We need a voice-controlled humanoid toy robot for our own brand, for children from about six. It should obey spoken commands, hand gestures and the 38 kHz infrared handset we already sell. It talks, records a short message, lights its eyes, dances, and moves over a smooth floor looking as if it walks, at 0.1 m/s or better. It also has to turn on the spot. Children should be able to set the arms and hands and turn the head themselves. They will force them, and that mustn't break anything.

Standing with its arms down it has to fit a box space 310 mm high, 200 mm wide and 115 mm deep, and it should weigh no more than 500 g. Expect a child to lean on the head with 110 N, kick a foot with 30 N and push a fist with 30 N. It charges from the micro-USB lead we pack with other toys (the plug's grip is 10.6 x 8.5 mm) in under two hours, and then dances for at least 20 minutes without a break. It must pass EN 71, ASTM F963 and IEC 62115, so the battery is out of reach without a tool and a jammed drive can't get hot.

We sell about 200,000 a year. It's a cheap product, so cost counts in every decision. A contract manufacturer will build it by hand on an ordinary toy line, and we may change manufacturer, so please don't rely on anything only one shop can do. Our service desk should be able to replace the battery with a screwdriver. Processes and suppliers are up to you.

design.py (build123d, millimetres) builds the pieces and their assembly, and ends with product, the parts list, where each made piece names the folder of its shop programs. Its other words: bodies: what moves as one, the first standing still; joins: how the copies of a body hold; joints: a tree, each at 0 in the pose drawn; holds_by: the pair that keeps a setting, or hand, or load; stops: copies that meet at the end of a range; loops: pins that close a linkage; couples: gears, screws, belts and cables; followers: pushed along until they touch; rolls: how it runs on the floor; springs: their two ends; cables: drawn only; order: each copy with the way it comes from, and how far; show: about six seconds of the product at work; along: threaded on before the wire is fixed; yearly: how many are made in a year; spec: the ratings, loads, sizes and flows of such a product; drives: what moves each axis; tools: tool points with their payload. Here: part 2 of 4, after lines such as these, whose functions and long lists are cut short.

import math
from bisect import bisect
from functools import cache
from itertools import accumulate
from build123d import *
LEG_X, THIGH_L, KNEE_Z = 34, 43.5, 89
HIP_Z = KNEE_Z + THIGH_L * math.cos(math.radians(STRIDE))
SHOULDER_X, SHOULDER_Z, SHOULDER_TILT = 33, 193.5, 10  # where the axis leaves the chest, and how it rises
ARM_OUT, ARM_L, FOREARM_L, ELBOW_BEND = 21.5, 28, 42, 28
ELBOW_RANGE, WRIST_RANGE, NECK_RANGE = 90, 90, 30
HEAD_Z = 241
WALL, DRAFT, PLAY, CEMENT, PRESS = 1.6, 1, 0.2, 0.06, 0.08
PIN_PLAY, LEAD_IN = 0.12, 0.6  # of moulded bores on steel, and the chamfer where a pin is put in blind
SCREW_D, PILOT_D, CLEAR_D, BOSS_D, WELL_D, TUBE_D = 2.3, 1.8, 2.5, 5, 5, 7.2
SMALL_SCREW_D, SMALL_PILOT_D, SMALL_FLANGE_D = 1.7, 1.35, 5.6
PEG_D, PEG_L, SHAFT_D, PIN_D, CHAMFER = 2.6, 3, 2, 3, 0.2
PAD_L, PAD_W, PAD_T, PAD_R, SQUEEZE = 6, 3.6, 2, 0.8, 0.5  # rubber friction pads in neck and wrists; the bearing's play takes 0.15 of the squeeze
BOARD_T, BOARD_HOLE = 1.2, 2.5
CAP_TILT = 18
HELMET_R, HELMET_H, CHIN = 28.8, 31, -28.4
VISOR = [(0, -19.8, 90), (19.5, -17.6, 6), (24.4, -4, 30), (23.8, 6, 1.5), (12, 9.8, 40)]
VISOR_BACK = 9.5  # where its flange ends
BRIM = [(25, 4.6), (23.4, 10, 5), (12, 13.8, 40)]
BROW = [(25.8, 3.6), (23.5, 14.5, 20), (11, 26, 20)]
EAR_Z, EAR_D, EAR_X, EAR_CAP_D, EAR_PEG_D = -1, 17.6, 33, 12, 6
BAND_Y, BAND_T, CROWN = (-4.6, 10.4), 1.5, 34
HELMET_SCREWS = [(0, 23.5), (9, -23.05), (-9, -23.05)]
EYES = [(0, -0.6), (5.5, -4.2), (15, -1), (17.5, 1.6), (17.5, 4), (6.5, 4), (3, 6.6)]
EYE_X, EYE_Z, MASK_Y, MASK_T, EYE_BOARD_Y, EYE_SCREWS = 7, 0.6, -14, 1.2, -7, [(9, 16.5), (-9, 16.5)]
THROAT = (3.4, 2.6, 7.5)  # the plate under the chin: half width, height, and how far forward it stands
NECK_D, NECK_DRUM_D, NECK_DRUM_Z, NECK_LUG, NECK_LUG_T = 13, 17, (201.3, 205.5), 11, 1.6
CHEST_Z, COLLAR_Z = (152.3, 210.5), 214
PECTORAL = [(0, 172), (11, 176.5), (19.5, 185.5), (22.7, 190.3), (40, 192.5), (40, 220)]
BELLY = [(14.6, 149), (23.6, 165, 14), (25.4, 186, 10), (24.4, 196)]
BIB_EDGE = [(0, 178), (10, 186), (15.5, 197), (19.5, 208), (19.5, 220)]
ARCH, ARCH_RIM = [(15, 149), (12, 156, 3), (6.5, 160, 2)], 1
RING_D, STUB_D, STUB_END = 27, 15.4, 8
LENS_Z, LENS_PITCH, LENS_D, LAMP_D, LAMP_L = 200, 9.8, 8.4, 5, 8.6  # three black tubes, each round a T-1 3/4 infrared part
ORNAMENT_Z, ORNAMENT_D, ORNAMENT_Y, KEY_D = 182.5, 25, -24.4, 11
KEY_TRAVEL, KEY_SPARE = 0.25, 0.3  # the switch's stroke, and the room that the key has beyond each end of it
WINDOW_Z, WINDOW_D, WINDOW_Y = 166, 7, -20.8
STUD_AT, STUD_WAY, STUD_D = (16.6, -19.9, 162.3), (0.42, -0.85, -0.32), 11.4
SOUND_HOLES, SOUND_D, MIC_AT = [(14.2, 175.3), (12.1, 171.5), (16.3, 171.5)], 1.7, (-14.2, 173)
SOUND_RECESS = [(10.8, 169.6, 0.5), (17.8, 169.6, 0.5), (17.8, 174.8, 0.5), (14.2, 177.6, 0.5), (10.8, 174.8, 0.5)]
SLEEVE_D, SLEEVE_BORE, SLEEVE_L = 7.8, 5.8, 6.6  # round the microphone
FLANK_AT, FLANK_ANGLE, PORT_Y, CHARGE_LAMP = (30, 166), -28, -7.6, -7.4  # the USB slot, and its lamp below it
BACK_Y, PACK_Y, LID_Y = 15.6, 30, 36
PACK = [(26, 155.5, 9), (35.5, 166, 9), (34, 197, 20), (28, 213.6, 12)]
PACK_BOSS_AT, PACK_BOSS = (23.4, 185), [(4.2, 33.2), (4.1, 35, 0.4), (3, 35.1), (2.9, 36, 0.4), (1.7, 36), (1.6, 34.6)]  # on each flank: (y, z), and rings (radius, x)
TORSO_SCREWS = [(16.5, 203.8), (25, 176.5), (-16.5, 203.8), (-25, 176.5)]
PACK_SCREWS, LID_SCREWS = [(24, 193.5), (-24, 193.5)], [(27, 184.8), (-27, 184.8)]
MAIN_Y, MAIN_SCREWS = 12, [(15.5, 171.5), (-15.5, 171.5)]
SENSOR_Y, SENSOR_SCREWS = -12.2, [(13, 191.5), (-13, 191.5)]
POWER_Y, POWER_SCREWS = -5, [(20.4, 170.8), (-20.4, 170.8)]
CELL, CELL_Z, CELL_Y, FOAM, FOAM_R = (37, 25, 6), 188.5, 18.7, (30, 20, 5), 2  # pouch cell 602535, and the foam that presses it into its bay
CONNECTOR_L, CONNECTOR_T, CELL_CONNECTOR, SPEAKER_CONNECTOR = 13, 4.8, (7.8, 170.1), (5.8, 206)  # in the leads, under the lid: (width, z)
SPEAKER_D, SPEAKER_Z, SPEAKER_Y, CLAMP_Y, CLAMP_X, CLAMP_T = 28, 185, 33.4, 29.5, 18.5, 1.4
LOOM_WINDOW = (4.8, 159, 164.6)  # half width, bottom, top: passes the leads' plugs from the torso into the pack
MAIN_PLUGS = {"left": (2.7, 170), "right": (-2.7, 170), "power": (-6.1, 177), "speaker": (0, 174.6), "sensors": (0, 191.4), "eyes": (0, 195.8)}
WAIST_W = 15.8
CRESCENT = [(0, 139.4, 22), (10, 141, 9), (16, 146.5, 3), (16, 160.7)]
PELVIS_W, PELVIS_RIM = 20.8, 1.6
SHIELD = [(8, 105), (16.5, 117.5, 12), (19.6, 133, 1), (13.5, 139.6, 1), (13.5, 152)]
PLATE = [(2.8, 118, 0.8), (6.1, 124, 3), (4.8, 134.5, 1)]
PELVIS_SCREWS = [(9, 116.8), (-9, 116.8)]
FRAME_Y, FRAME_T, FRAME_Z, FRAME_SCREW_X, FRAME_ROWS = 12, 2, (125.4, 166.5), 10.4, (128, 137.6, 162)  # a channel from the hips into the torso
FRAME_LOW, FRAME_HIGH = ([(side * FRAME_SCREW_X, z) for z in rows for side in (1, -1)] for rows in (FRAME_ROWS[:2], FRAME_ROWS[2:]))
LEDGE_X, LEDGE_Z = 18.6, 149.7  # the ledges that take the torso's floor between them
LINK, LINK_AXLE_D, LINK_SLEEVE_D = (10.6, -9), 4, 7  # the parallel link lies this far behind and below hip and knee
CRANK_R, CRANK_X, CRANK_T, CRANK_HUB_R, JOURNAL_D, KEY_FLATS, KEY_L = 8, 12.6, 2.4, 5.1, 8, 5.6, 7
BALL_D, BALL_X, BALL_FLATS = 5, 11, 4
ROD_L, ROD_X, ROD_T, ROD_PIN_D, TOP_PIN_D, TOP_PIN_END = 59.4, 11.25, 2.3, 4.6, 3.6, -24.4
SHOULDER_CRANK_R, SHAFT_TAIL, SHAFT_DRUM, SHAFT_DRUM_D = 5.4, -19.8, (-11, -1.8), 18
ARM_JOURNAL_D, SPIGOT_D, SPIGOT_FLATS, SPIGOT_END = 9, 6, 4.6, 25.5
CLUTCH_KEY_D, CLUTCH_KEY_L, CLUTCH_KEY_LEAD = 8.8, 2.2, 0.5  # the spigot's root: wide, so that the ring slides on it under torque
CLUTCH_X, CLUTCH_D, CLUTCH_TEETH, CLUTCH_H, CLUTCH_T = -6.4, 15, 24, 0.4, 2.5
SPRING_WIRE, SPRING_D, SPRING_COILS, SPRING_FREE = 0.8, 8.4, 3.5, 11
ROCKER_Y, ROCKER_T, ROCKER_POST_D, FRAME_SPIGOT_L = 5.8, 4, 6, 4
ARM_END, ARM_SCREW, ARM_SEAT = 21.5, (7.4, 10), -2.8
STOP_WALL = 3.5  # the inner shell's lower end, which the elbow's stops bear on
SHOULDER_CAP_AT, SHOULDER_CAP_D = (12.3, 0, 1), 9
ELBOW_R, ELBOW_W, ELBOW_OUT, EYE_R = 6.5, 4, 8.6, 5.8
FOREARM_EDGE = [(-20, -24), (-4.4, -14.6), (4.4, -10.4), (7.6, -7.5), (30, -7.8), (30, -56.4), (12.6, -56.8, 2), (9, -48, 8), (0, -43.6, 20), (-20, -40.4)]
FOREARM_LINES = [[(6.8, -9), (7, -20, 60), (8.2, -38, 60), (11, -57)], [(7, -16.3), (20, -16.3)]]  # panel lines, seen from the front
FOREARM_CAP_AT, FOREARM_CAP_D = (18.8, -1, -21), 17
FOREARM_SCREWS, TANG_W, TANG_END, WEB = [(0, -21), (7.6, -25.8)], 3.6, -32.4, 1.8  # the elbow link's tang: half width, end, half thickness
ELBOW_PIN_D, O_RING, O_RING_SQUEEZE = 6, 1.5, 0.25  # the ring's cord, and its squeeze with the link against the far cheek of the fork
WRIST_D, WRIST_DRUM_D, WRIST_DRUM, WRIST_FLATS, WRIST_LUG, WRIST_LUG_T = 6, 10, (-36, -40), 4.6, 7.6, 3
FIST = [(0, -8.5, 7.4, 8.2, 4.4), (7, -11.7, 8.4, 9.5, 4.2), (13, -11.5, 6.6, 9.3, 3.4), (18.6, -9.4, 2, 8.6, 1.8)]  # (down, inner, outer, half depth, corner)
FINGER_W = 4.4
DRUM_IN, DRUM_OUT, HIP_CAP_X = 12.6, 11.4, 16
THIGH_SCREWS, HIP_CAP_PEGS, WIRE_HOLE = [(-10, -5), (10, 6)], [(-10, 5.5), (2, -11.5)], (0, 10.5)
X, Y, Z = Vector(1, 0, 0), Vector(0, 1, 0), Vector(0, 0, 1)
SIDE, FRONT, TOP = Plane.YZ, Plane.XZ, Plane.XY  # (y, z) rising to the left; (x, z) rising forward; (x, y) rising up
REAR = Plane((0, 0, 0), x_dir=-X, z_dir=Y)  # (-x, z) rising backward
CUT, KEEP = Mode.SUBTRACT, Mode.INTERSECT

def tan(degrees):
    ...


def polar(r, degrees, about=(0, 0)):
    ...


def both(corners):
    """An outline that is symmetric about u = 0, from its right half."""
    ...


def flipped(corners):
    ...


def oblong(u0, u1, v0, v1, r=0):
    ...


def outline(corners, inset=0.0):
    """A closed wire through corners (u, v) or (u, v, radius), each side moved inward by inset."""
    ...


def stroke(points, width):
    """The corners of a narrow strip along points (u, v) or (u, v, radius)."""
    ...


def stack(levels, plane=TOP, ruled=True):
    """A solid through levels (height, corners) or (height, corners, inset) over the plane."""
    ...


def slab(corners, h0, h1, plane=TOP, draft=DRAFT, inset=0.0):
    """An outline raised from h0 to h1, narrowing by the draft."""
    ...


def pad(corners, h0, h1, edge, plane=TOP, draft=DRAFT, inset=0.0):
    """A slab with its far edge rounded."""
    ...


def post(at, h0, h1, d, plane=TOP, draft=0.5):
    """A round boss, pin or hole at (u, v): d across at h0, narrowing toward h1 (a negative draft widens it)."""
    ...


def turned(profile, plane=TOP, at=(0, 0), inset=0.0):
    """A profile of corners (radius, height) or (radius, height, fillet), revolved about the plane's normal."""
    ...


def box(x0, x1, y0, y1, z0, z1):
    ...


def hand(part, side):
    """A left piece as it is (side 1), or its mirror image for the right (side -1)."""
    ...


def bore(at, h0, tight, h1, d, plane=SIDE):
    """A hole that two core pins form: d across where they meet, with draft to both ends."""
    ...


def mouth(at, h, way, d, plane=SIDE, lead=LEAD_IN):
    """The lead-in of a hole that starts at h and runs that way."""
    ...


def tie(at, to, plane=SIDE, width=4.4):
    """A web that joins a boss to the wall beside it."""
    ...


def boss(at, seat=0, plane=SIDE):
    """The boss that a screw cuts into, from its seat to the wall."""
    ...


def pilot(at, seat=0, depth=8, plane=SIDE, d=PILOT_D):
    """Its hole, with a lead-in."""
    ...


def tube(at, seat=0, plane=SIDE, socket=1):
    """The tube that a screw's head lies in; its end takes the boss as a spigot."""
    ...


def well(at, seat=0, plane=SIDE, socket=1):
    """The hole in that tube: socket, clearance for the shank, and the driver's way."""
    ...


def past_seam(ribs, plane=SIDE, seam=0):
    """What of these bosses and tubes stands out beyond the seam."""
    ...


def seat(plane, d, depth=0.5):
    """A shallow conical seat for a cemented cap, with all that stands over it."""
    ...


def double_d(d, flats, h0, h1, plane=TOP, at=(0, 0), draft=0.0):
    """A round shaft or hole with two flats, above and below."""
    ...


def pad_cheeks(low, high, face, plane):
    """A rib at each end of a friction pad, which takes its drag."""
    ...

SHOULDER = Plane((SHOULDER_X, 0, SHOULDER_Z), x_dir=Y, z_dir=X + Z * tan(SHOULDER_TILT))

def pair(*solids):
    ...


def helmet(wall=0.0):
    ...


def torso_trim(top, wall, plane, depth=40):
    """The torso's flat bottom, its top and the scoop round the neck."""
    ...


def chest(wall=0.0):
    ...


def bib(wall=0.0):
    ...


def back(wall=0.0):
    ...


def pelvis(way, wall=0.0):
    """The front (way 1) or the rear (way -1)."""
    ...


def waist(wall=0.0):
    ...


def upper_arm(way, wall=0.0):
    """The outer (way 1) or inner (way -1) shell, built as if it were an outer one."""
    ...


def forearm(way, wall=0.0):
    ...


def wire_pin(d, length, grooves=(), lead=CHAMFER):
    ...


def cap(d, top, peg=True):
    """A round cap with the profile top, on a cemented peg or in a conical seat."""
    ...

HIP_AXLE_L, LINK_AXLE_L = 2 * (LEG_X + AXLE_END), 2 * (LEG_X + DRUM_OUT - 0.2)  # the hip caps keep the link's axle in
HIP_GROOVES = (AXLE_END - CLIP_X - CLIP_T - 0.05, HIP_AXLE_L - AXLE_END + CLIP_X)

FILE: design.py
def make_hip_axle():
    return wire_pin(PIN_D, HIP_AXLE_L, HIP_GROOVES, LEAD_IN)


def make_link_axle():
    return wire_pin(LINK_AXLE_D, LINK_AXLE_L, lead=LEAD_IN)


# ---------------------------------------------------------------- walking linkage
ROD_FACE, FINGER_ROOT = ROD_X - ROD_T / 2 - PLAY, CRANK_HUB_R + 0.1


def ball_finger():
    """The crank's finger for the rocker: a tapered root, a short neck, and a ball with two flats."""
    r, outer, inner = BALL_D / 2, BALL_X + BALL_FLATS / 2, BALL_X - BALL_FLATS / 2
    root = slab([(-3.9, -3.9, 3.4), (FINGER_ROOT, -2.8, 0.6), (FINGER_ROOT, 2.8, 0.6), (-3.9, 3.9, 3.4)], outer, inner, SIDE, 0.5)
    neck = turned([(0, FINGER_ROOT - 1), (r + 0.1, FINGER_ROOT - 1), (r + 0.05, FINGER_ROOT), (r - 0.45, CRANK_R - 1.2), (0, CRANK_R - 1.2)], REAR, (-BALL_X, 0))
    ball = Solid.make_sphere(r, Plane((BALL_X, CRANK_R, 0), x_dir=Z, z_dir=Y))
    return root + ((neck + ball) & box(inner, outer, 0, CRANK_R + 1.6, -BALL_D, BALL_D))


def make_hip_crank():
    key_x = LEG_X - DRUM_IN - 0.1
    with BuildPart() as crank:
        with BuildSketch(SIDE.offset(CRANK_X)):
            Circle(CRANK_HUB_R)
            with Locations((-CRANK_R / 2, 0)):
                SlotCenterToCenter(CRANK_R, 6.4)
        extrude(amount=CRANK_T)
        add(post((0, 0), CRANK_X + CRANK_T, PELVIS_W - WALL - PLAY, 10, SIDE))
        add([post((0, 0), CRANK_X + CRANK_T, key_x, JOURNAL_D + 0.1, SIDE, 0.55), double_d(JOURNAL_D - 0.04, KEY_FLATS, key_x, key_x + KEY_L, SIDE, draft=0.55)])
        add([post((0, 0), CRANK_X, 0.1, 6.2, SIDE), post((-CRANK_R, 0), CRANK_X, ROD_FACE, ROD_PIN_D, SIDE, 0), ball_finger()])
        add([bore((0, 0), -1, CRANK_X + CRANK_T / 2, 30, PIN_D + PIN_PLAY), pilot((-CRANK_R, 0), ROD_FACE, 6)], mode=CUT)
        add([mouth((0, 0), 0.1, 1, PIN_D), mouth((0, 0), key_x + KEY_L, -1, PIN_D)], mode=CUT)
    return crank.part


def make_rocker():
    tip, gap = BALL_X + 2.2, (BALL_D + PLAY) / 2
    fork = oblong(BALL_X - gap - 0.2, 2 * tip, -gap, gap, gap - 0.1)
    with BuildPart() as rocker:
        add(slab(both([(5, -5.8, 8), (tip, -4.8, 0.8), (tip, 4.8, 0.8), (5, 5.8, 8)]), ROCKER_T, 0, TOP, 0.5))
        add(pair(stack([(-0.1, fork, -0.9), (0.8, fork, -0.03), (ROCKER_T + 0.1, fork)])), mode=CUT)  # each fork opens out toward its ball
        add(post((0, 0), ROCKER_T, 0, ROCKER_POST_D + 0.15, TOP, -0.5), mode=CUT)
    return rocker.part


def make_arm_rod():
    with BuildPart() as rod:
        with BuildSketch(SIDE):
            Circle(3.8)
            with Locations((0, ROD_L / 2)):
                Rectangle(3.6, ROD_L)
            with Locations((0, ROD_L)):
                Circle(3.4)
            Circle((ROD_PIN_D + PLAY) / 2, mode=CUT)
        extrude(amount=ROD_T / 2, both=True)
        throat, flare = (TOP_PIN_D + PLAY) / 2 + 0.02, 2 * tan(SHOULDER_TILT + 2)
        add(turned([(0, -2), (throat + flare, -2), (throat, 0), (throat + flare, 2), (0, 2)], SIDE, (0, ROD_L)), mode=CUT)  # flared both ways for the tilted pin
    return rod.part


# ---------------------------------------------------------------- pelvis and waist
LINK_Z = HIP_Z + LINK[1]


def axle_slot(y0, y1, play=0.0):
    """The slot in the pelvis' side walls, which narrows until it grips the link's axle, or the tongue that closes it."""
    half = LINK_AXLE_D / 2 + (LINK[0] - y0) * tan(0.5) - play
    return slab(oblong(-30, 30, LINK_Z - half, LINK_Z + half), y0, y1, REAR, 0.5)


def pelvis_notches(way):
    notches = [post((0, HIP_Z), -30, 30, JOURNAL_D + 0.15, SIDE, 0), post((0, HIP_Z + WIRE_HOLE[1]), -30, 30, 6, SIDE, 0)]
    if way > 0:
        return notches + [slab(both(CRESCENT), -1, 30, FRONT, 0.5, -0.35)]
    return notches + [axle_slot(-1, LINK[0] + LINK_AXLE_D / 2 + 0.05), slab(oblong(-WAIST_W - 0.3, WAIST_W + 0.3, 141.6, 160), -1, FRAME_Y + FRAME_T + 0.1, REAR, 0.5)]


def pelvis_rims(way):
    """A raised edge beside each thigh."""
    return pair(pelvis(way, -0.4) & slab(oblong(PELVIS_W - PELVIS_RIM, PELVIS_W, 100, 160), 0, 30, FRONT if way > 0 else REAR))


def make_pelvis_front():
    ribs = [boss(at, 0, FRONT) for at in PELVIS_SCREWS]
    with BuildPart() as half:
        add([pelvis(1), *pelvis_rims(1)])
        add(pelvis(1, -0.5) & slab(both(SHIELD), 0, 30, FRONT, 0.6))
        add(pelvis(1, -1) & slab(both(PLATE), 10, 30, FRONT, 3))
        add(pelvis(1, WALL).cut(*ribs), mode=CUT)
        add(pair(axle_slot(0, LINK[0] - LINK_AXLE_D / 2 - 0.05, 0.1) & slab(oblong(-PELVIS_W + 0.2, WALL - PELVIS_W - 0.1, 100, 160), 0, 12, REAR, 0.6)))
        add(pelvis_notches(1) + [pilot(at, 0, 12, FRONT) for at in PELVIS_SCREWS], mode=CUT)
    return half.part


def make_pelvis_rear():
    seat_y = FRAME_Y + FRAME_T
    ribs = [tube(at, 0, REAR) for at in PELVIS_SCREWS] + [boss(at, seat_y, REAR) for at in FRAME_LOW] + [post((0, HIP_Z), seat_y, 30, ROCKER_POST_D + 3, REAR, -0.5)]
    ribs += [slab(stroke([(x, z) for z in FRAME_ROWS[:2]], 1), seat_y, 30, REAR, -0.5) for x in (FRAME_SCREW_X, -FRAME_SCREW_X)]
    ribs += pair(slab(oblong(PELVIS_W - 2 * WALL, 25, LINK_Z - 4.6, LINK_Z + 4.6), 6.4, 30, REAR, -0.5))  # seats of the link's axle
    with BuildPart() as half:
        add([pelvis(-1), *pelvis_rims(-1)])
        add(pelvis(-1, WALL).cut(*ribs), mode=CUT)
        add(past_seam(ribs, REAR))
        add(pelvis_notches(-1) + [well(at, 0, REAR) for at in PELVIS_SCREWS] + [pilot(at, seat_y, 5.6, REAR) for at in FRAME_LOW], mode=CUT)
        add([post((0, HIP_Z), seat_y, 21.4, ROCKER_POST_D + 0.1, REAR), mouth((0, HIP_Z), seat_y, 1, ROCKER_POST_D, REAR, 0.5)], mode=CUT)  # socket for the frame's spigot
    return half.part


def waist_room(wall):
    wide = WAIST_W - 0.4 - wall
    return waist(wall) + (pelvis(1, wall + 0.2) & slab(oblong(-wide, wide, 130, 160), -1 if wall else 6, 30, FRONT, 0.6))


def ledges(plane, deep, end):
    """On each side, one under the torso's floor and one over it; they reach out to end at their far end."""
    floor, inner, draft = CHEST_Z[0], WAIST_W - 1.4, deep * tan(0.7)
    levels = (LEDGE_Z, floor - 0.02), (floor + WALL + 0.05, floor + 2 * WALL + 0.3)
    return pair(*(stack([(0, oblong(inner, LEDGE_X, low, high)), (deep, oblong(inner, end, low + draft, high - draft))], plane) for low, high in levels))


def make_waist():
    with BuildPart() as piece:
        add(waist_room(0))
        add(waist_room(WALL), mode=CUT)
        add(slab(both(CRESCENT), 0, 30, FRONT, 0.5), mode=KEEP)
        add(ledges(FRONT, 7, WAIST_W))
    return piece.part


def channel(wall=0.0):
    """The hip frame's section, which is also the waist's rear."""
    low, rear = -float(wall > 0) - wall, FRAME_Y + (wall or FRAME_T)
    return slab([(WAIST_W, low), (WAIST_W - 0.25, rear, 2.6), (0.25 - WAIST_W, rear, 2.6), (-WAIST_W, low)], FRAME_Z[0] - wall, FRAME_Z[1] + wall, TOP, 0, wall)


def frame_notches():
    """The flanges give way to the cranks and the motors' leads, and taper off above the waist."""
    (low, high), waist_top = FRAME_Z, CRESCENT[-1][1]
    edges = [[(-1, low - 1), (3.4, low - 1), (3.4, 146, 2), (-1, 146)], [(-1, waist_top), (0, waist_top), (7, high + 1), (-1, high + 1)]]
    return [post((0, HIP_Z), -20, 20, 2 * CRANK_HUB_R + 1.2, SIDE, 0), *(slab(edge, -20, 20, SIDE, 0) for edge in edges)]


def loom_window(over=0):
    half, low, high = LOOM_WINDOW
    return slab(oblong(-half, half, low, high + over, 0.8), FRAME_Y - 1, BACK_Y + 4, REAR, 0)


def make_hip_frame():
    hip, rear = (0, HIP_Z), FRAME_Y + FRAME_T
    with BuildPart() as frame:
        add(channel())
        add([channel(WALL), *frame_notches(), loom_window(5)], mode=CUT)
        add(ledges(REAR, FRAME_Y, LEDGE_X - 0.4))
        add([post(hip, FRAME_Y, ROCKER_Y + ROCKER_T + 0.1, ROCKER_POST_D + 3, REAR), post(hip, FRAME_Y, ROCKER_Y - 0.1, ROCKER_POST_D + 0.06, REAR)])  # the rocker's post
        add(post(hip, rear, rear + FRAME_SPIGOT_L, ROCKER_POST_D, REAR))  # its spigot, which stands in the pelvis
        add([post(at, 10, 16, CLEAR_D, REAR, 0) for at in FRAME_LOW + FRAME_HIGH] + [pilot(hip, ROCKER_Y - 0.1, 11, REAR)], mode=CUT)
    return frame.part


# ---------------------------------------------------------------- chest and back
FLANK = Plane((FLANK_AT[0], PORT_Y, FLANK_AT[1]), x_dir=Z + X * tan(-FLANK_ANGLE), z_dir=X + Z * tan(FLANK_ANGLE))
STUD = Plane(STUD_AT, z_dir=STUD_WAY)
SENSOR_FACE = SENSOR_Y - BOARD_T
LENSES = [(x, LENS_Z) for x in (-LENS_PITCH, 0, LENS_PITCH)]
HOLES = [(side * x, z) for x, z in SOUND_HOLES for side in (1, -1)]


def shoulder_ring(wall=0.0):
    r = RING_D / 2
    profile = [(0, -9), (r - 1.4 - wall, -9), (r - 1.6 - wall, -wall - 0.05), (0, 0.25 - wall)] if wall else [(0, -9), (r + 0.3, -9), (r, -2.2, 0.8), (r - 2, -1.8), (r - 2.8, -0.1, 0.6), (0, 0.15)]
    return pair(turned(profile, SHOULDER))


def chest_room(wall):
    return (chest(wall) & torso_trim(CHEST_Z[1], wall, FRONT)).fuse(*(ring & box(-50, 50, -20, 1, 170, 220) for ring in shoulder_ring(wall)))


def back_room(wall):
    return back(wall).fuse(*(ring & box(-50, 50, -1, 20, 170, 220) for ring in shoulder_ring(wall)))


def shoulder_ribs(plane):
    """The inner bearing of each shoulder shaft."""
    ends = [SHOULDER.from_local_coords((0, v, SHAFT_DRUM[0] - 0.9)) for v in (-10.4, 16)]
    return [slab(stroke([(side * p.X, p.Z) for p in ends], 1.4), 0, 30, plane, -0.5) for side in (1, -1)]


def torso_notches():
    return pair(post((0, 0), SHAFT_TAIL, 6, STUB_D + 0.3, SHOULDER, 0)) + [post((0, 0), 203, 218, NECK_D + PLAY, TOP, 0)]


def flank_patch(wide, inner, outer):
    """An oblong on the left flank seen from the front, or on the right flank seen from behind."""
    spots = [FLANK.from_local_coords((u, 0, w)) for u, w, _ in oblong(-wide / 2, wide / 2, inner, outer)]
    return [(spot.X, spot.Z) for spot in spots]


def chest_notches():
    """Besides those: room for the waist, for the chin to turn, and for the switch."""
    chin = turned([(0, HEAD_Z + CHIN - 0.4), (11.7, HEAD_Z + CHIN - 0.4), (16.6, COLLAR_Z + 1), (0, COLLAR_Z + 1)])
    return torso_notches() + [slab(oblong(-WAIST_W - 0.3, WAIST_W + 0.3, 148, 154.6), -1, 12.6, FRONT, 0.5), slab(both(ARCH), -1, 30, FRONT, 0.5), chin, slab(flank_patch(5.2, -4.4, 3), 1, PORT_Y - 2, REAR, 0.6)]


def flank_ports():
    """The USB slot and its lamp in the left flank."""
    (x, z), lamp = FLANK_AT, FLANK.from_local_coords((CHARGE_LAMP, 0))
    return [slab(oblong(PORT_Y - 1.7, PORT_Y + 1.7, z - 3.7, z + 4.5, 1.2), x - 4.8, x + 8, SIDE, -1), post((PORT_Y, lamp.Z), lamp.X - 4, x + 8, 1.8, SIDE, -1)]


def plug_flat(wall=0.0):
    """Lets the grip of a USB micro-B plug, 10.6 x 8.5, come within 1.3 of the socket."""
    return slab(flank_patch(11.2 + 2 * wall, -0.56 - wall, 4), -PORT_Y - 4.4 - wall, 14, FRONT, -0.6)


def chest_seats():
    """What is sunk into the chest from outside."""
    return [post((0, ORNAMENT_Z), -ORNAMENT_Y, 35, ORNAMENT_D + PLAY, FRONT, -1), *pair(seat(STUD, STUD_D)), plug_flat()]


def chest_holes():
    return [post(at, 14, 30, LENS_D + 0.3, FRONT, 0.5) for at in LENSES] + [post((0, WINDOW_Z), 18, 30, WINDOW_D + 0.25, FRONT, 0.5)]


def make_chest():
    ribs = [boss(at, 0, FRONT) for at in TORSO_SCREWS] + shoulder_ribs(FRONT)
    ribs += [boss(at, BOARD_T - SENSOR_Y, FRONT) for at in SENSOR_SCREWS] + [boss(at, BOARD_T - POWER_Y, FRONT) for at in POWER_SCREWS]
    ribs += [post((0, ORNAMENT_Z), -ORNAMENT_Y - WALL, 30, ORNAMENT_D + 2.6, FRONT, -20), post((0, WINDOW_Z), -WINDOW_Y, 30, WINDOW_D + 2.4, FRONT, -2)]
    ribs += pair(turned([(0, -1.9), (STUD_D / 2, -1.9), (STUD_D / 2 + 4, 2), (0, 2)], STUD)) + [slab(flank_patch(13.6, -1.64, 3), 0, 12, FRONT, -0.5)]
    with BuildPart() as half:
        add(chest() & torso_trim(CHEST_Z[1], 0, FRONT))
        add(chest(-0.6) & slab(both(BELLY), 2, 35, FRONT, 0.8).cut(*pair(slab(SOUND_RECESS, 18, 36, FRONT, -1)), slab(both(ARCH), 1, 36, FRONT, -0.6, -ARCH_RIM)) & torso_trim(COLLAR_Z, 0.1, FRONT))
        add(chest(-1.3) & slab(both(PECTORAL), 0, 35, FRONT, 0.8) & torso_trim(CHEST_Z[1] + 0.4, 0, FRONT))
        add(bib() & slab(both(BIB_EDGE), 0, 35, FRONT, 0.8) & torso_trim(COLLAR_Z, 0, FRONT))
        add([ring & box(-50, 50, -20, 0, 170, 220) for ring in shoulder_ring()])
        add(chest_room(WALL).cut(*ribs), mode=CUT)
        add(chest_notches(), mode=CUT)
        add(chest_seats() + chest_holes(), mode=CUT)
        add([post(at, 18, 30, SOUND_D, FRONT, 0) for at in HOLES] + [post((0, ORNAMENT_Z), 18, 30, 3.6, FRONT, 0)], mode=CUT)
        add([pilot(at, 0, depth, FRONT) for at, depth in zip(TORSO_SCREWS, (12, 16) * 2)], mode=CUT)
        add([pilot(at, BOARD_T - SENSOR_Y, 8, FRONT) for at in SENSOR_SCREWS] + [pilot(at, BOARD_T - POWER_Y, 11, FRONT) for at in POWER_SCREWS], mode=CUT)
        add(flank_ports(), mode=CUT)
    return half.part


NECK_PAD_Y = NECK_DRUM_D / 2 - SQUEEZE
TORSO_SOCKETS = [(at, 0, REAR, float(at[1] < SHOULDER_Z)) for at in TORSO_SCREWS]  # the lower two locate the chest


def back_notches():
    return torso_notches() + [slab(oblong(-WAIST_W - 0.3, WAIST_W + 0.3, 148, 155.6), -1, FRAME_Y + FRAME_T + 0.05, REAR, 0.5), post((0, 0), 198, 203.5, NECK_D - 2.6, TOP, 0)]


def make_back():
    low, high = NECK_DRUM_Z
    stop_y = NECK_LUG * math.sin(math.radians(NECK_RANGE)) + NECK_LUG_T * math.cos(math.radians(NECK_RANGE))
    ribs = [tube(*at) for at in TORSO_SOCKETS] + shoulder_ribs(REAR)
    ribs += [boss(at, MAIN_Y, REAR) for at in MAIN_SCREWS] + [post((x, 194), MAIN_Y, 20, 3, REAR, -1) for x in (-16.5, 16.5)] + [boss(at, 9.6, REAR) for at in PACK_SCREWS]
    (tube_x, tube_z), cheek = TORSO_SCREWS[0], NECK_LUG + 0.6
    shelf = both([(tube_x - 1, low - 2.2), (tube_x - 1, tube_z), (cheek, tube_z), (cheek, low - 0.25)])  # carries the head, and hangs on two screws' tubes
    ribs += [slab(shelf, 0, 20, REAR, -0.5), slab(oblong(-3.6, 3.6, low - 1, high - 1.6), NECK_PAD_Y + PAD_T, 20, REAR, -0.5), *pad_cheeks(low - 1, high - 1.8, NECK_PAD_Y, REAR)]
    ribs += [slab(oblong(x - 0.8, x + 0.8, low - 1, 208.4), stop_y, 20, REAR, -0.5) for x in (-8.8, 8.8)]  # neck stops
    ribs += [slab(flank_patch(4.6, -2.2, -0.9), PORT_Y + 0.6, 20, REAR, -0.5), slab(flank_patch(4.2, -1.6, 3), 0, 20, REAR, -0.5)]
    with BuildPart() as half:
        add([back()] + [ring & box(-50, 50, 0, 20, 170, 220) for ring in shoulder_ring()])
        add(back_room(WALL).cut(*ribs), mode=CUT)
        add(past_seam(ribs, REAR))
        add(back_notches() + [well(*at) for at in TORSO_SOCKETS], mode=CUT)
        add([post(at, 10, 20, CLEAR_D, REAR, 0) for at in MAIN_SCREWS + FRAME_HIGH] + [pilot(at, BACK_Y, -7, REAR) for at in PACK_SCREWS], mode=CUT)
        x, z = MAIN_PLUGS["power"]
        add([loom_window(), slab(oblong(-x - 1.8, -x + 1.8, z - 2.8, z + 2.8, 1.6), MAIN_Y, 20, REAR, 0)], mode=CUT)  # and room for the power plug's pins
    return half.part


LENS_FOOT = 0.05 - SENSOR_FACE


def make_lens_strip():
    """Opaque tubes from the board to the chest's face: inside, no light gets from an emitter to the receiver."""
    r, foot = LAMP_D / 2, LENS_FOOT
    hollow = [(0, foot - 1), (r + 0.7, foot - 1), (r + 0.65, foot + 1.1), (r + 0.1, foot + 1.7), (r + 0.15, foot + 5), (r + 0.9, foot + 13), (0, foot + 13)]
    with BuildPart() as strip:
        add(bib(-0.3) & Compound([post(at, foot, 30, LENS_D + 0.2, FRONT, 0.5) for at in LENSES]))
        add(slab(oblong(-LENS_PITCH, LENS_PITCH, LENS_Z - 2.4, LENS_Z + 1), foot, foot + 1.6, FRONT, 0))
        add([turned(hollow, FRONT, at) for at in LENSES], mode=CUT)
    return strip.part


def make_sensor_window():
    r, high = WINDOW_D / 2, 4.6
    with BuildPart() as window:
        add(turned([(r - 1.1, -1), (r + 0.9, -1), (r + 0.9, 0), (r + 0.06, 0), (r, high - 0.8, 1), (1.4, high, 3), (0, high), (0, high - 1.3), (r - 1.3, high - 1.6)]))
    return window.part


KEY_Y, KEY_ROOM = ORNAMENT_Y - KEY_TRAVEL - KEY_SPARE, 1.2 + KEY_TRAVEL + 2 * KEY_SPARE  # the key's flange at rest, and the depth that it moves in


def make_ornament():
    r, key, top, tread, rise = ORNAMENT_D / 2, KEY_D / 2 + 0.15, 5.2, 0.8, 0.45
    steps = [corner for k in range(3) for corner in ((8.2 - k * tread, top - k * rise), (8.1 - k * tread, top - (k + 1) * rise))]  # three rings lead down to the key
    with BuildPart() as ring:
        add(turned([(r - 1.6, 0), (r, 0), (r - 0.1, 2.9, 0.6), (9, top, 0.6), *steps, (key + 0.1, top - 3 * rise), (key, KEY_ROOM), (7.4, KEY_ROOM), (7.6, 3.2), (r - 3.4, 3.2), (r - 1.7, 2)]))
    return ring.part


KEY_STEM = KEY_Y - (SENSOR_Y - BOARD_T - 5)


def make_power_key():
    r = KEY_D / 2
    with BuildPart() as key:
        add(turned([(0, KEY_STEM), (1.4, KEY_STEM), (1.55, 4.4), (r - 1.5, 3.6), (r - 1.3, 0), (r + 1.3, 0), (r + 1.3, 1.2), (r, 1.2), (r - 0.1, 4.4, 0.6), (2.6, 6, 7), (0, 6)]))
    return key.part


def make_stud():
    return cap(STUD_D, [(5.5, 0.7, 0.4), (4.1, 1.1), (3.8, 0.6), (3.4, 1.2), (0, 1.3)], False)


def make_microphone_sleeve():
    with BuildPart() as piece:
        add(turned(oblong(SLEEVE_BORE / 2, SLEEVE_D / 2, 0, SLEEVE_L)))
    return piece.part


def make_friction_pad():
    with BuildPart() as piece:
        with BuildSketch():
            RectangleRounded(PAD_L, PAD_W, PAD_R)
        extrude(amount=PAD_T)
    return piece.part


# ---------------------------------------------------------------- pack
PACK_FLOOR = BACK_Y + WALL


def pack_skin(wall=0.0):
    block = slab(both(PACK), PACK_Y + float(wall > 0), BACK_Y + wall, REAR, 4, wall - float(wall > 0) * tan(4))
    return block.fillet(3.4 - wall, block.faces().sort_by(Axis.Y)[0].edges())


def make_pack():
    low, high = CELL_Z - CELL[1] / 2 - 1.8, CELL_Z + CELL[1] / 2 + 0.6
    ribs = [post(at, BACK_Y + 8, BACK_Y, BOSS_D, REAR, -0.5) for at in MAIN_SCREWS + FRAME_HIGH] + [post(at, PACK_Y, BACK_Y, BOSS_D, REAR, -0.5) for at in LID_SCREWS]
    ribs += [slab(oblong(-9, 9, z, z + 1.2), CELL_Y + 4, BACK_Y, REAR, -0.5) for z in (low, high)]  # the cell's bay
    ribs += [slab(oblong(x - 0.6, x + 0.6, CELL_Z - 10, CELL_Z + 10), CELL_Y, BACK_Y, REAR, -0.5) for x in (-12, -6, 0, 6, 12)]  # its bed
    under, over = low - CELL_CONNECTOR[0] - 0.4, high + SPEAKER_CONNECTOR[0] + 1.7  # its connector lies under it, the speaker's over it
    ribs += [slab(corners, PACK_FLOOR + 4, BACK_Y, REAR, -0.5) for corners in (oblong(-2, 2, under - 1.2, under), oblong(-0.6, 0.6, over, over + 4))]
    ribs += [slab(oblong(x - 0.6, x + 0.6, CELL_Z - 1, CELL_Z + 9), CELL_Y + 4, BACK_Y, REAR, -0.5) for x in (-CELL[0] / 2 - 1.3, CELL[0] / 2 + 1.3)]
    with BuildPart() as pack:
        add([pack_skin(), *pair(turned([(0, PACK_BOSS[0][1]), *PACK_BOSS, (0, PACK_BOSS[-1][1])], SIDE, PACK_BOSS_AT))])
        add(pack_skin(WALL).cut(*ribs), mode=CUT)
        add([pilot(at, BACK_Y, 9, REAR) for at in MAIN_SCREWS + FRAME_HIGH] + [pilot(at, PACK_Y, -11, REAR) for at in LID_SCREWS], mode=CUT)
        add([post(at, 10, 19, CLEAR_D, REAR, 0) for at in PACK_SCREWS] + [post(at, 10, 19, WELL_D + 0.4, REAR, 0) for at in TORSO_SCREWS], mode=CUT)
        add(loom_window(), mode=CUT)
    return pack.part


def lid_skin(wall=0.0):
    return pad(both(PACK), PACK_Y - float(wall > 0), LID_Y - wall, 4.4 - wall, REAR, 4, wall - float(wall > 0) * tan(4))


CLAMP_SCREWS = [(CLAMP_X, SPEAKER_Z), (-CLAMP_X, SPEAKER_Z)]
GRILLE = [(0, SPEAKER_Z)] + [polar(r, 360 * k / count, (0, SPEAKER_Z)) for r, count in ((5.2, 7), (9.9, 14)) for k in range(count)]


def make_pack_lid():
    r = SPEAKER_D / 2
    ribs = [tube(at, PACK_Y, REAR) for at in LID_SCREWS] + [boss(at, CLAMP_Y, REAR) for at in CLAMP_SCREWS]
    ribs.append(turned([(r - 2, SPEAKER_Y), (r + 0.1, SPEAKER_Y), (r + 0.15, SPEAKER_Y - 1.2), (r + 1.2, SPEAKER_Y - 1.2), (r + 1.3, LID_Y), (r - 2.1, LID_Y)], REAR, (0, SPEAKER_Z)))
    with BuildPart() as lid:
        add(lid_skin())
        add(lid_skin(WALL).cut(*ribs), mode=CUT)
        add(past_seam(ribs, REAR, PACK_Y))
        add([well(at, PACK_Y, REAR) for at in LID_SCREWS] + [pilot(at, CLAMP_Y, 5.2, REAR) for at in CLAMP_SCREWS], mode=CUT)
        add([post(at, LID_Y - 2, LID_Y + 1, 3, REAR, 0) for at in GRILLE], mode=CUT)
    return lid.part


def make_speaker_clamp():
    r = SPEAKER_D / 2
    with BuildPart() as clamp:
        with BuildSketch():
            Circle(r + 0.4)
            SlotCenterToCenter(2 * CLAMP_X, 6)
            Circle(r - 1.8, mode=CUT)
            with Locations((CLAMP_X, 0), (-CLAMP_X, 0)):
                Circle(CLEAR_D / 2, mode=CUT)
        extrude(amount=-CLAMP_T)
        add(turned([(r - 1.8, 0), (r - 0.1, 0), (r - 0.2, SPEAKER_Y - 1.1 - CLAMP_Y), (r - 1.7, SPEAKER_Y - 1.1 - CLAMP_Y)]))
    return clamp.part


def make_cell_pad():  # stuck on the speaker; it is squeezed against the cell by about 30% as the lid closes
    with BuildPart() as foam:
        with BuildSketch():
            RectangleRounded(*FOAM[:2], FOAM_R)
        extrude(amount=FOAM[2])
    return foam.part


# ---------------------------------------------------------------- boards: bare, in the torso's or the head's x and z
FLANK_EDGE = [FLANK.from_local_coords((u, 0, -2.6)) for u in (-9.6, 5.6)]
MAIN_BOARD = oblong(-19, 19, 167.6, 198.6, 1.5)
SENSOR_BOARD = both([(14, 162.4, 1), (17.4, 170, 1), (17.4, 181, 1), (16.4, 196, 1), (13.2, 200, 1), (13.2, 203.4, 1)])
POWER_BOARD = both([(16.4, 161.4, 1), (17.4, FLANK_EDGE[0].Z, 1), (FLANK_EDGE[0].X, FLANK_EDGE[0].Z, 0.6), (FLANK_EDGE[1].X, FLANK_EDGE[1].Z, 0.6), (29.4, 173.6, 0.6), (22, 173.6, 1), (19, 178, 1)])
EYE_BOARD = oblong(-13, 13, -6, 19.6, 2)
SWITCH_AT, LEVER_L = FLANK.from_local_coords((0, 0, -5.8)), 6  # the lever stands 2.6 out of the flank
SWITCH_PINS, SWITCH_LEGS, PIN_PAIR = (-2, 0, 2), (-4.1, 4.1), (-1.27, 1.27)  # the pair: of the microphone and of each infrared part


def switch_hole(u):
    spot = SWITCH_AT + FLANK.x_dir * u
    return -spot.X, spot.Z


def board(corners, screws, holes=()):
    with BuildPart() as bare:
        with BuildSketch():
            add(Face(outline(corners)))
            for at, d in [*((at, BOARD_HOLE) for at in screws), *holes]:
                with Locations(at):
                    Circle(d / 2, mode=CUT)
        extrude(amount=BOARD_T)
    return bare.part


def make_main_board():
    return board(MAIN_BOARD, MAIN_SCREWS)


def make_sensor_board():
    return board(SENSOR_BOARD, SENSOR_SCREWS, [((x + step, z), 0.8) for x, z in (MIC_AT, *LENSES) for step in PIN_PAIR])


def make_power_board():
    return board(POWER_BOARD, POWER_SCREWS, [(switch_hole(u), 0.9) for u in SWITCH_PINS] + [(switch_hole(u), 1.3) for u in SWITCH_LEGS])


def make_eye_board():
    return board(EYE_BOARD, EYE_SCREWS)


# ---------------------------------------------------------------- head
def neck(wall=0.0):
    low, high = (z - HEAD_Z for z in NECK_DRUM_Z)
    if wall:
        return turned([(0, low - 1), (NECK_D / 2 - 1.6 * wall, low - 1), (NECK_D / 2 - 1.6 * wall, CHIN + 4), (0, CHIN + 4)])
    return turned([(0, low), (NECK_DRUM_D / 2, low), (NECK_DRUM_D / 2, high), (NECK_D / 2, high), (NECK_D / 2, CHIN + 1), (0, CHIN + 1)])


def helmet_notches():
    return [post((0, EAR_Z), -35, 35, EAR_PEG_D + CEMENT, SIDE, 0), post((0, 0), 27.5, 35, 3 + CEMENT, TOP, 0)]


def visor_window():
    return slab(both(VISOR), 6, 35, FRONT, 0.6, -0.1)


def helmet_line(edge, high):
    """A panel line along the top of a plate, in a skin that lies so high over the helmet."""
    above = slab(oblong(-22, 22, edge[0][1] + 2, 40), 6, 35, FRONT, -1)
    return ((slab(both(edge), 6, 35, FRONT, -0.6, -0.5) - slab(both(edge), 5, 36, FRONT, 0.6, 0.1)) & above) - helmet(0.45 - high)


def helmet_skin(plane, wall=0.0):
    return helmet(wall) & slab(oblong(-40, 40, CHIN, 40), -float(wall > 0), 40, plane, 0.6, wall)


def helmet_half(plane, ribs, plates=()):
    """What both halves have: the shell, half the neck with its drum, and two stop lugs."""
    low, high = (z - HEAD_Z for z in NECK_DRUM_Z)
    with BuildPart() as half:
        add([helmet_skin(plane), *plates])
        add(neck() & slab(oblong(-20, 20, low, 0), 0, 12, plane, 0.6))
        add(slab(oblong(-NECK_LUG, NECK_LUG, low + 0.2, high - 0.2), 0, NECK_LUG_T, plane, 0))
        add([helmet_skin(plane, WALL).cut(*ribs), neck(WALL)], mode=CUT)
        add(past_seam(ribs, plane))
        add(helmet_notches(), mode=CUT)
    return half.part

def make_helmet_front():
    ribs = [boss(at, 0, FRONT) for at in HELMET_SCREWS] + [boss(at, -MASK_Y, FRONT) for at in EYE_SCREWS]
    plates = [helmet(-0.5) & slab(both(VISOR), 2, 35, FRONT, 0.6, -2.4), helmet(-0.8) & slab(both(BROW), 2, 35, FRONT, 0.6), helmet(-1.5) & slab(both(BRIM), 2, 35, FRONT, 0.6)]
    with BuildPart() as half:
        add(helmet_half(FRONT, ribs, plates))
        add(pad(oblong(-THROAT[0], THROAT[0], CHIN - THROAT[1] - 0.6, CHIN + 0.4, 0.5), NECK_D / 2 - 1.6, THROAT[2], 0.3, FRONT, 3))
        add([visor_window(), *(helmet_line(edge, high) for edge, high in ((BRIM, 0.8), (BROW, 0)))], mode=CUT)
        add([pilot(at, 0, depth, FRONT) for at, depth in zip(HELMET_SCREWS, (14, 10, 10))] + [pilot(at, -MASK_Y, 6, FRONT) for at in EYE_SCREWS], mode=CUT)
    return half.part


def make_helmet_rear():
    with BuildPart() as half:
        add(helmet_half(REAR, [tube(at, 0, REAR) for at in HELMET_SCREWS] + [tie((x, z), (x * 1.1, z - 6), REAR, 5.4) for x, z in HELMET_SCREWS[1:]]))
        add([well(at, 0, REAR) for at in HELMET_SCREWS], mode=CUT)
    return half.part


def make_visor():
    with BuildPart() as visor:
        add(helmet(WALL + CEMENT) & slab(both(VISOR), VISOR_BACK, 35, FRONT, 0.6, -1))
        add(helmet(0.6) & slab(both(VISOR), VISOR_BACK, 35, FRONT, 0.6, 0.1))
        add(helmet(WALL + 1.3), mode=CUT)
    return visor.part


def make_eye_mask():
    """Lies flat, its face down."""
    deep = EYE_BOARD_Y - MASK_Y
    with BuildPart() as mask:
        with BuildSketch():
            add(Face(outline(both([(13, -15, 6), (21, -3, 8), (20, 8, 6), (12.4, 19.4, 3)]))))
        extrude(amount=MASK_T)
        add([post(at, 1, deep, BOSS_D, TOP) for at in EYE_SCREWS] + [slab(oblong(-19.6, 19.6, -6.4, 8.8, 5), 1, deep - 2.4)])
        add(slab(oblong(-19.6, 19.6, -6.4, 8.8, 5), MASK_T, deep, TOP, -1, 1.1), mode=CUT)  # light box
        add([slab(both(EYES), -1, 2, TOP, 0)] + [post(at, -1, deep + 1, CLEAR_D, TOP, 0) for at in EYE_SCREWS], mode=CUT)
    return mask.part


def make_eye_diffuser():
    with BuildPart() as diffuser:
        add([slab(both(EYES), MASK_T, -0.6, TOP, 2, 0.1), slab(oblong(-19.6, 19.6, -6.4, 8.8, 5), MASK_T, MASK_T + 1.1, TOP, 0, 1.3)])
    return diffuser.part


def make_crown_band():
    front, rear = BAND_Y
    grooves = [Rot(0, side * a, 0) * slab(oblong(-0.35, 0.35, front + 3.4, rear - 2), 26, 36, TOP, 0) for a in (26, 32, 38) for side in (1, -1)]
    with BuildPart() as band:
        add(helmet(-BAND_T - CEMENT) & slab(oblong(-35, 35, front, rear), EAR_Z + 1, 35, TOP, 1.2))
        add(Compound(grooves) - helmet(-BAND_T + 0.3), mode=CUT)
        add(pad(oblong(-6, 6, -6.6, 9, 2.2), 28, CROWN, 0.8, TOP, 3))
        add([helmet(-CEMENT), post((0, EAR_Z), -35, 35, EAR_D + PLAY, SIDE, 0)], mode=CUT)
        add(post((0, 0), HELMET_H + 1, HELMET_H - WALL - 0.6, 3, TOP, 0))
    return band.part


def make_ear():
    r = EAR_D / 2
    with BuildPart() as ear:
        add(turned([(0, 26), (r, 26), (r - 0.1, EAR_X - 2, 0.9), (7.3, EAR_X - 2), (7.2, EAR_X, 0.4), (EAR_CAP_D / 2 + 0.1, EAR_X), (EAR_CAP_D / 2 + 0.1, EAR_X - 0.5), (0, EAR_X - 0.5)], SIDE))
        add(Pos(0, 0, -EAR_Z) * helmet(-CEMENT), mode=CUT)
        add(post((0, 0), 30, HELMET_R - WALL - 0.6, EAR_PEG_D, SIDE, 0))
        add(post((0, 0), 20, 35, PEG_D + CEMENT, SIDE, 0), mode=CUT)
    return ear.part


def make_ear_cap():
    return cap(EAR_CAP_D, [(5.95, 1.2, 0.3), (0, 1.3)])


# ---------------------------------------------------------------- shoulder
ELBOW, O_RING_X = (0, -ARM_L), ELBOW_W - PLAY - O_RING_SQUEEZE + O_RING / 2
SHOULDER_CAP = Plane(SHOULDER_CAP_AT, z_dir=X + Z * tan(CAP_TILT))
FOREARM_CAP = Plane(FOREARM_CAP_AT, z_dir=X + Z * tan(CAP_TILT))
HUB_X, JOURNAL_END = STUB_END - ARM_OUT + 0.1, ARM_OUT + CLUTCH_X - PLAY


def shaft_hollow():
    """Reaches into the journal, and leaves a rib under the crank pin."""
    hollow = post((0, 0), SHAFT_TAIL - 1, STUB_END - 2.6, STUB_D - 3.4, TOP, 0.6) + post((0, 0), 0, JOURNAL_END - 2.4, 4.2, TOP, 0.6)
    return hollow - slab(oblong(SHOULDER_CRANK_R - TOP_PIN_D / 2 - 0.1, 9, -TOP_PIN_D / 2 - 0.1, TOP_PIN_D / 2 + 0.1), SHAFT_TAIL - 2, STUB_END, TOP, -0.55)


def make_shoulder_shaft():
    r, (inner, outer), journal = STUB_D / 2, SHAFT_DRUM, ARM_JOURNAL_D / 2
    key, key_end, stem = CLUTCH_KEY_D / 2, JOURNAL_END + CLUTCH_KEY_L, SPIGOT_D / 2
    spigot = turned([(0, JOURNAL_END), (key, JOURNAL_END), (key - 0.02, key_end), (stem, key_end + CLUTCH_KEY_LEAD), (stem - 0.08, SPIGOT_END), (0, SPIGOT_END)])
    with BuildPart() as shaft:
        add(turned([(0, SHAFT_TAIL), (r - 0.1, SHAFT_TAIL), (r, inner), (SHAFT_DRUM_D / 2, inner), (SHAFT_DRUM_D / 2 - 0.15, outer), (r, outer), (r - 0.15, STUB_END, 0.3), (journal + 0.03, STUB_END), (journal - 0.04, JOURNAL_END), (0, JOURNAL_END)]))
        add(spigot & slab(oblong(-r, r, -SPIGOT_FLATS / 2, SPIGOT_FLATS / 2), JOURNAL_END, SPIGOT_END, TOP, 0.5))  # the clutch ring's key and the spring's guide
        add([shaft_hollow(), pilot((0, 0), SPIGOT_END, JOURNAL_END - 3 - SPIGOT_END, TOP)], mode=CUT)
        add(post((SHOULDER_CRANK_R, 0), SHAFT_TAIL + 1, TOP_PIN_END, TOP_PIN_D + 0.06, TOP, 0.55))  # crank pin; a washer-head screw keeps the rod on it
        add(pilot((SHOULDER_CRANK_R, 0), TOP_PIN_END, 6, TOP, SMALL_PILOT_D), mode=CUT)
    return shaft.part


def clutch_teeth(plane, phase):
    """A ring of ramped teeth that stand on the plane."""
    inner, outer, half = ARM_JOURNAL_D / 2 + 0.5, CLUTCH_D / 2 - 0.3, tan(180 / CLUTCH_TEETH)
    tooth = stack([(r, [(-0.86 * r * half, 0), (0.86 * r * half, 0), (0.1 * r * half, CLUTCH_H - 0.06), (-0.1 * r * half, CLUTCH_H - 0.06)]) for r in (inner, outer)], SIDE)
    return [plane * (Rot(0, 0, phase + 360 * k / CLUTCH_TEETH) * tooth) for k in range(CLUTCH_TEETH)]


def make_clutch_ring():
    with BuildPart() as ring:
        add(post((0, 0), 0, CLUTCH_T, CLUTCH_D, TOP, 0))
        add(clutch_teeth(Plane(origin=(0, 0, 0), x_dir=X, z_dir=-Z), 180 / CLUTCH_TEETH))
        add(double_d(CLUTCH_KEY_D + 0.15, SPIGOT_FLATS + 0.15, -1, 4), mode=CUT)
    return ring.part


SPRING_X = CLUTCH_X + CLUTCH_H + CLUTCH_T
SPRING_L = SPIGOT_END - ARM_OUT - SPRING_X


def make_clutch_spring():
    with BuildPart() as spring:
        with BuildSketch():
            Circle(SPRING_D / 2)
            Circle(SPRING_D / 2 - SPRING_WIRE, mode=CUT)
        extrude(amount=SPRING_L)
    return spring.part


# ---------------------------------------------------------------- upper arm
def elbow_knuckle():
    corners = oblong(0.4 - ELBOW_R, ELBOW_R - 0.4, -ARM_L, -ARM_END + 1.2)
    return [slab(corners, ELBOW_W + PLAY, ELBOW_OUT - 0.8, SIDE, 2), turned([(0, ELBOW_W + PLAY), (ELBOW_R, ELBOW_W + PLAY), (ELBOW_R - 0.1, ELBOW_OUT - 0.8, 1), (4.2, ELBOW_OUT - 0.6), (3.8, ELBOW_OUT), (0, ELBOW_OUT)], SIDE, ELBOW)]


def arm_holes():
    """In the inner shell: two screws' wells and the seat on the shoulder shaft."""
    return [well(ARM_SCREW, -ARM_SEAT), well(ELBOW, ELBOW_W + PLAY, SIDE, 0), post((0, 0), -HUB_X, 22, STUB_D + 0.2, SIDE, -1)]


@cache
def upper_arm_inner():
    ribs = [tube(ARM_SCREW, -ARM_SEAT), post((0, 0), -CLUTCH_X, 22, CLUTCH_D + 2.6, SIDE, -1), slab(oblong(-20, 20, -ARM_L, STOP_WALL - ARM_END), ELBOW_OUT, -8, SIDE)]
    with BuildPart() as shell:
        add([upper_arm(-1), *elbow_knuckle(), post((0, 0), 11.6, 15.2, STUB_D + 2.8, SIDE, 4)])
        add(upper_arm(-1, WALL).cut(*ribs), mode=CUT)
        add(post(ARM_SCREW, -ARM_SEAT - 1, -ARM_SEAT + 1, TUBE_D, SIDE, -0.5))
        add(clutch_teeth(Plane((-CLUTCH_X, 0, 0), x_dir=Y, z_dir=-X), 0))
        add(arm_holes() + [bore((0, 0), 2, (-HUB_X - CLUTCH_X) / 2, 20, ARM_JOURNAL_D + PLAY)], mode=CUT)
    return shell.part


@cache
def upper_arm_outer():
    vents = Compound([slab(oblong(-w, w, z - 0.5, z + 0.5, 0.45), 10, 16, SIDE, -3) for z, w in ((-9.6, 5), (-12.6, 4))]) - upper_arm(1, 0.5)
    ribs = [boss(ARM_SCREW, ARM_SEAT)]
    with BuildPart() as shell:
        add([upper_arm(1), *elbow_knuckle(), turned([(0, -7), (9.8, -7), (6.2, 0.3, 0.6), (0, 0.3)], SHOULDER_CAP)])
        add([upper_arm(1, WALL).cut(*ribs), vents, seat(SHOULDER_CAP, SHOULDER_CAP_D)], mode=CUT)
        add(post(ARM_SCREW, ARM_SEAT, ARM_SEAT + 1, BOSS_D, SIDE, -0.5))
        add(turned(oblong(ELBOW_PIN_D / 2, ELBOW_PIN_D / 2 + 2, 0, O_RING_X + O_RING / 2), SIDE, ELBOW), mode=CUT)  # groove for the O-ring
        add(post(ELBOW, ELBOW_W + 2, -ELBOW_W - PLAY, ELBOW_PIN_D + 0.06, SIDE, 0.55))
        add([pilot(ARM_SCREW, ARM_SEAT, 7.2), pilot(ELBOW, -ELBOW_W - PLAY, 11)], mode=CUT)
    return shell.part


def make_upper_arm_inner_left():
    return hand(upper_arm_inner(), -1)


def make_upper_arm_inner_right():
    return upper_arm_inner()


def make_upper_arm_outer_left():
    return upper_arm_outer()


def make_upper_arm_outer_right():
    return hand(upper_arm_outer(), -1)


def make_shoulder_cap():
    return cap(SHOULDER_CAP_D, [(4.4, 0.6, 0.3), (0, 0.8)], False)


# ---------------------------------------------------------------- forearm
def link_pocket():
    return oblong(-2.6, 2.6, -14.6, -EYE_R - 1.2, 1)


def make_elbow_link():
    lug, reach = ARM_L - ARM_END, 5.4  # two corners meet the upper arm at the ends of the range
    shank = [(-3.9, -16), (-3.9, -reach - 2), (-lug, -reach), (-3, -2), (0, 0), (3, 4.6), (reach, lug), (EYE_R, 0), (3.9, -7), (3.9, -16)]
    with BuildPart() as link:
        for way in (1, -1):
            add([post((0, 0), 0, way * ELBOW_W, 2 * EYE_R, SIDE), slab(shank, 0, way * ELBOW_W, SIDE, 0.5)])
            add(slab(link_pocket(), way * (ELBOW_W + 0.1), way * WEB, SIDE), mode=CUT)
        add(slab(oblong(-TANG_W, TANG_W, TANG_END, -15, 1), -WEB, WEB, SIDE, 0))
        add([bore(at, -6, 0, 6, d) for at, d in (((0, 0), ELBOW_PIN_D + PLAY), (FOREARM_SCREWS[0], CLEAR_D))], mode=CUT)
    return link.part


WRIST_PAD_X = WRIST_DRUM_D / 2 - SQUEEZE


def forearm_edge(way):
    """The gauntlet's open ends, seen from the front."""
    return slab(FOREARM_EDGE if way > 0 else flipped(FOREARM_EDGE), -25, 25, FRONT, 0)


def forearm_notches():
    return [post((0, 0), WRIST_DRUM[0] + 2.4, -FOREARM_L - 2, WRIST_D + 0.3, TOP, 0), slab(oblong(-4.2, 14, -16.4, 0), -1, ELBOW_W + 0.3, SIDE, 0.6)]


@cache
def forearm_half(outer):
    way, (top, bottom) = 1 if outer else -1, WRIST_DRUM
    ribs = [slab(oblong(-20, 20, z - 1.3, z), 0, 25, SIDE, -0.5) for z in (top + 1.6, bottom - 0.3)]  # the wrist's bearings
    tang = slab(oblong(-TANG_W - 0.1, TANG_W + 0.1, TANG_END - 1, -15), -1, WEB + 0.05, SIDE, 0.5)
    webs = FOREARM_SCREWS[0][1], TANG_END + 1.8  # they grip the link's tang
    ribs += [slab(oblong(-20, 20, z - 0.6, z + 0.6), 0, 25, SIDE, -0.5) - tang for z in webs]
    if outer:
        ribs += [tube(FOREARM_SCREWS[0], WEB, SIDE, 0), boss(FOREARM_SCREWS[1]), slab(oblong(-1.5, 1.5, bottom - 1, top + 1), WRIST_PAD_X + PAD_T, 25, SIDE, -0.5)]
        ribs += pad_cheeks(bottom - 1, top + 1, WRIST_PAD_X, SIDE)
        ribs += [slab(oblong(y - 0.6, y + 0.6, bottom - 1, top + 1), WRIST_LUG_T / 2, 25, SIDE, -0.5) for y in (0.5 - WRIST_LUG, WRIST_LUG - 0.5)]  # wrist stops
        ribs += [turned([(0, -2), (FOREARM_CAP_D / 2, -2), (FOREARM_CAP_D / 2 + 4, 2), (0, 2)], FOREARM_CAP)]
    else:
        ribs += [boss(FOREARM_SCREWS[0], WEB), tube(FOREARM_SCREWS[1]), tie(*((FOREARM_SCREWS[1][0], z) for z in webs), width=5.4)]
    with BuildPart() as half:
        add(forearm(way))
        if outer:
            for line in FOREARM_LINES:
                add(slab(stroke(line, 0.6), 1, 25, FRONT, 0) - forearm(way, 0.35), mode=CUT)
            add(turned([(0, -10), (FOREARM_CAP_D / 2 + 3.8, -10), (FOREARM_CAP_D / 2 + 0.3, 0), (0, 0)], FOREARM_CAP))
        add(forearm(way, WALL).cut(*ribs), mode=CUT)
        add(forearm_edge(way), mode=KEEP)
        add(forearm_notches(), mode=CUT)
        if outer:
            add([well(FOREARM_SCREWS[0], WEB, SIDE, 0), pilot(FOREARM_SCREWS[1], 0, 12), seat(FOREARM_CAP, FOREARM_CAP_D)], mode=CUT)
        else:
            add(past_seam(ribs))
            add([pilot(FOREARM_SCREWS[0], WEB, 5.8), well(FOREARM_SCREWS[1])], mode=CUT)
    return half.part


def make_forearm_outer_left():
    return forearm_half(True)


def make_forearm_outer_right():
    return hand(forearm_half(True), -1)


def make_forearm_inner_left():
    return hand(forearm_half(False), -1)


def make_forearm_inner_right():
    return forearm_half(False)


def make_forearm_cap():
    return cap(FOREARM_CAP_D, [(8.3, 1, 0.4), (6.8, 1.2), (6.4, 0.7), (5.6, 0.7), (5.2, 1.8, 0.3), (3.4, 1.9), (3, 1.4), (2.4, 1.4), (2, 2.2), (0, 2.3)], False)


def make_wrist_peg():
    top, bottom = (z + FOREARM_L for z in WRIST_DRUM)
    with BuildPart() as peg:
        add(turned([(0, 0), (WRIST_D / 2, 0), (WRIST_D / 2, bottom), (WRIST_DRUM_D / 2, bottom), (WRIST_DRUM_D / 2 - 0.05, top), (WRIST_D / 2, top), (WRIST_D / 2, top + 2), (0, top + 2)]))
        add(slab(oblong(-WRIST_LUG, -4, -WRIST_LUG_T / 2, WRIST_LUG_T / 2), bottom, top - 0.4, TOP, 0.5))
        add(double_d(WRIST_D, WRIST_FLATS, 0, -6, draft=0.5))
        add(post((0, 0), top + 3, -7, 2.6, TOP, 0.5), mode=CUT)
    return peg.part


def octagon(x0, x1, deep, corner):
    return [(x1, corner - deep), (x1, deep - corner), (x1 - corner, deep), (x0 + corner, deep), (x0, deep - corner), (x0, corner - deep), (x0 + corner, -deep), (x1 - corner, -deep)]


def fist_room(wall):
    top, low = octagon(*FIST[0][1:]), octagon(-8.2, 4.2, 7.8, 4.4)
    return stack([(1, top, wall), (-16, low, wall)])


@cache
def fist():
    """A closed left hand: four fingers curled inward, the thumb across their front."""
    inner, knuckle_z = FIST[1][1], -FIST[-1][0]
    thumb = stack([(-t, [(x0, -7), (x0, 1.6 - y), (x0 + 2, -y), (x1 - 2, -y), (x1, 1.6 - y), (x1, -7)]) for t, x0, x1, y in ((2, -5, 2, 9), (FIST[1][0], -7.6, 3.4, 10.9), (11.6, -7.4, -0.6, 10.7), (13, -6.6, -2, 9.4))])
    curl = [(inner + 0.7, -FIST[1][0] - 1.4), (inner + 1, -12.8), (-8.9, knuckle_z + 0.8), (1.6, knuckle_z + 0.8), (4.6, -15.4)]
    with BuildPart() as piece:
        add([stack([(-t, octagon(*row)) for t, *row in FIST]), thumb])
        for y in (-FINGER_W, 0, FINGER_W):
            groove = [*curl, (8, -24), (-16, -24), (-16, curl[0][1] + 3)]
            add([stack([(-y, groove), (-y + way * 0.7, groove, 0.9)], FRONT) for way in (1, -1)], mode=CUT)
            add(stack([(-t, [(x - deep, y), (x + 1, y - 1), (x + 1, y + 1)]) for t, x, deep in ((7.6, 8.22, 0), (8.8, 7.86, 0.5), (12.6, 6.7, 0.5), (14.6, 6.6, 0.5))]), mode=CUT)
        add(fist_room(1.4) - post((0, 0), 0, -20, WRIST_D + 2.2, TOP, -0.5), mode=CUT)
        add([double_d(WRIST_D + CEMENT, WRIST_FLATS + CEMENT, 0, -6.2, draft=0.5), post((0, 0), -6, -15.6, 4.2, TOP, 0.5)], mode=CUT)
    return piece.part


def make_fist_left():
    return fist()


def make_fist_right():
    return hand(fist(), -1)
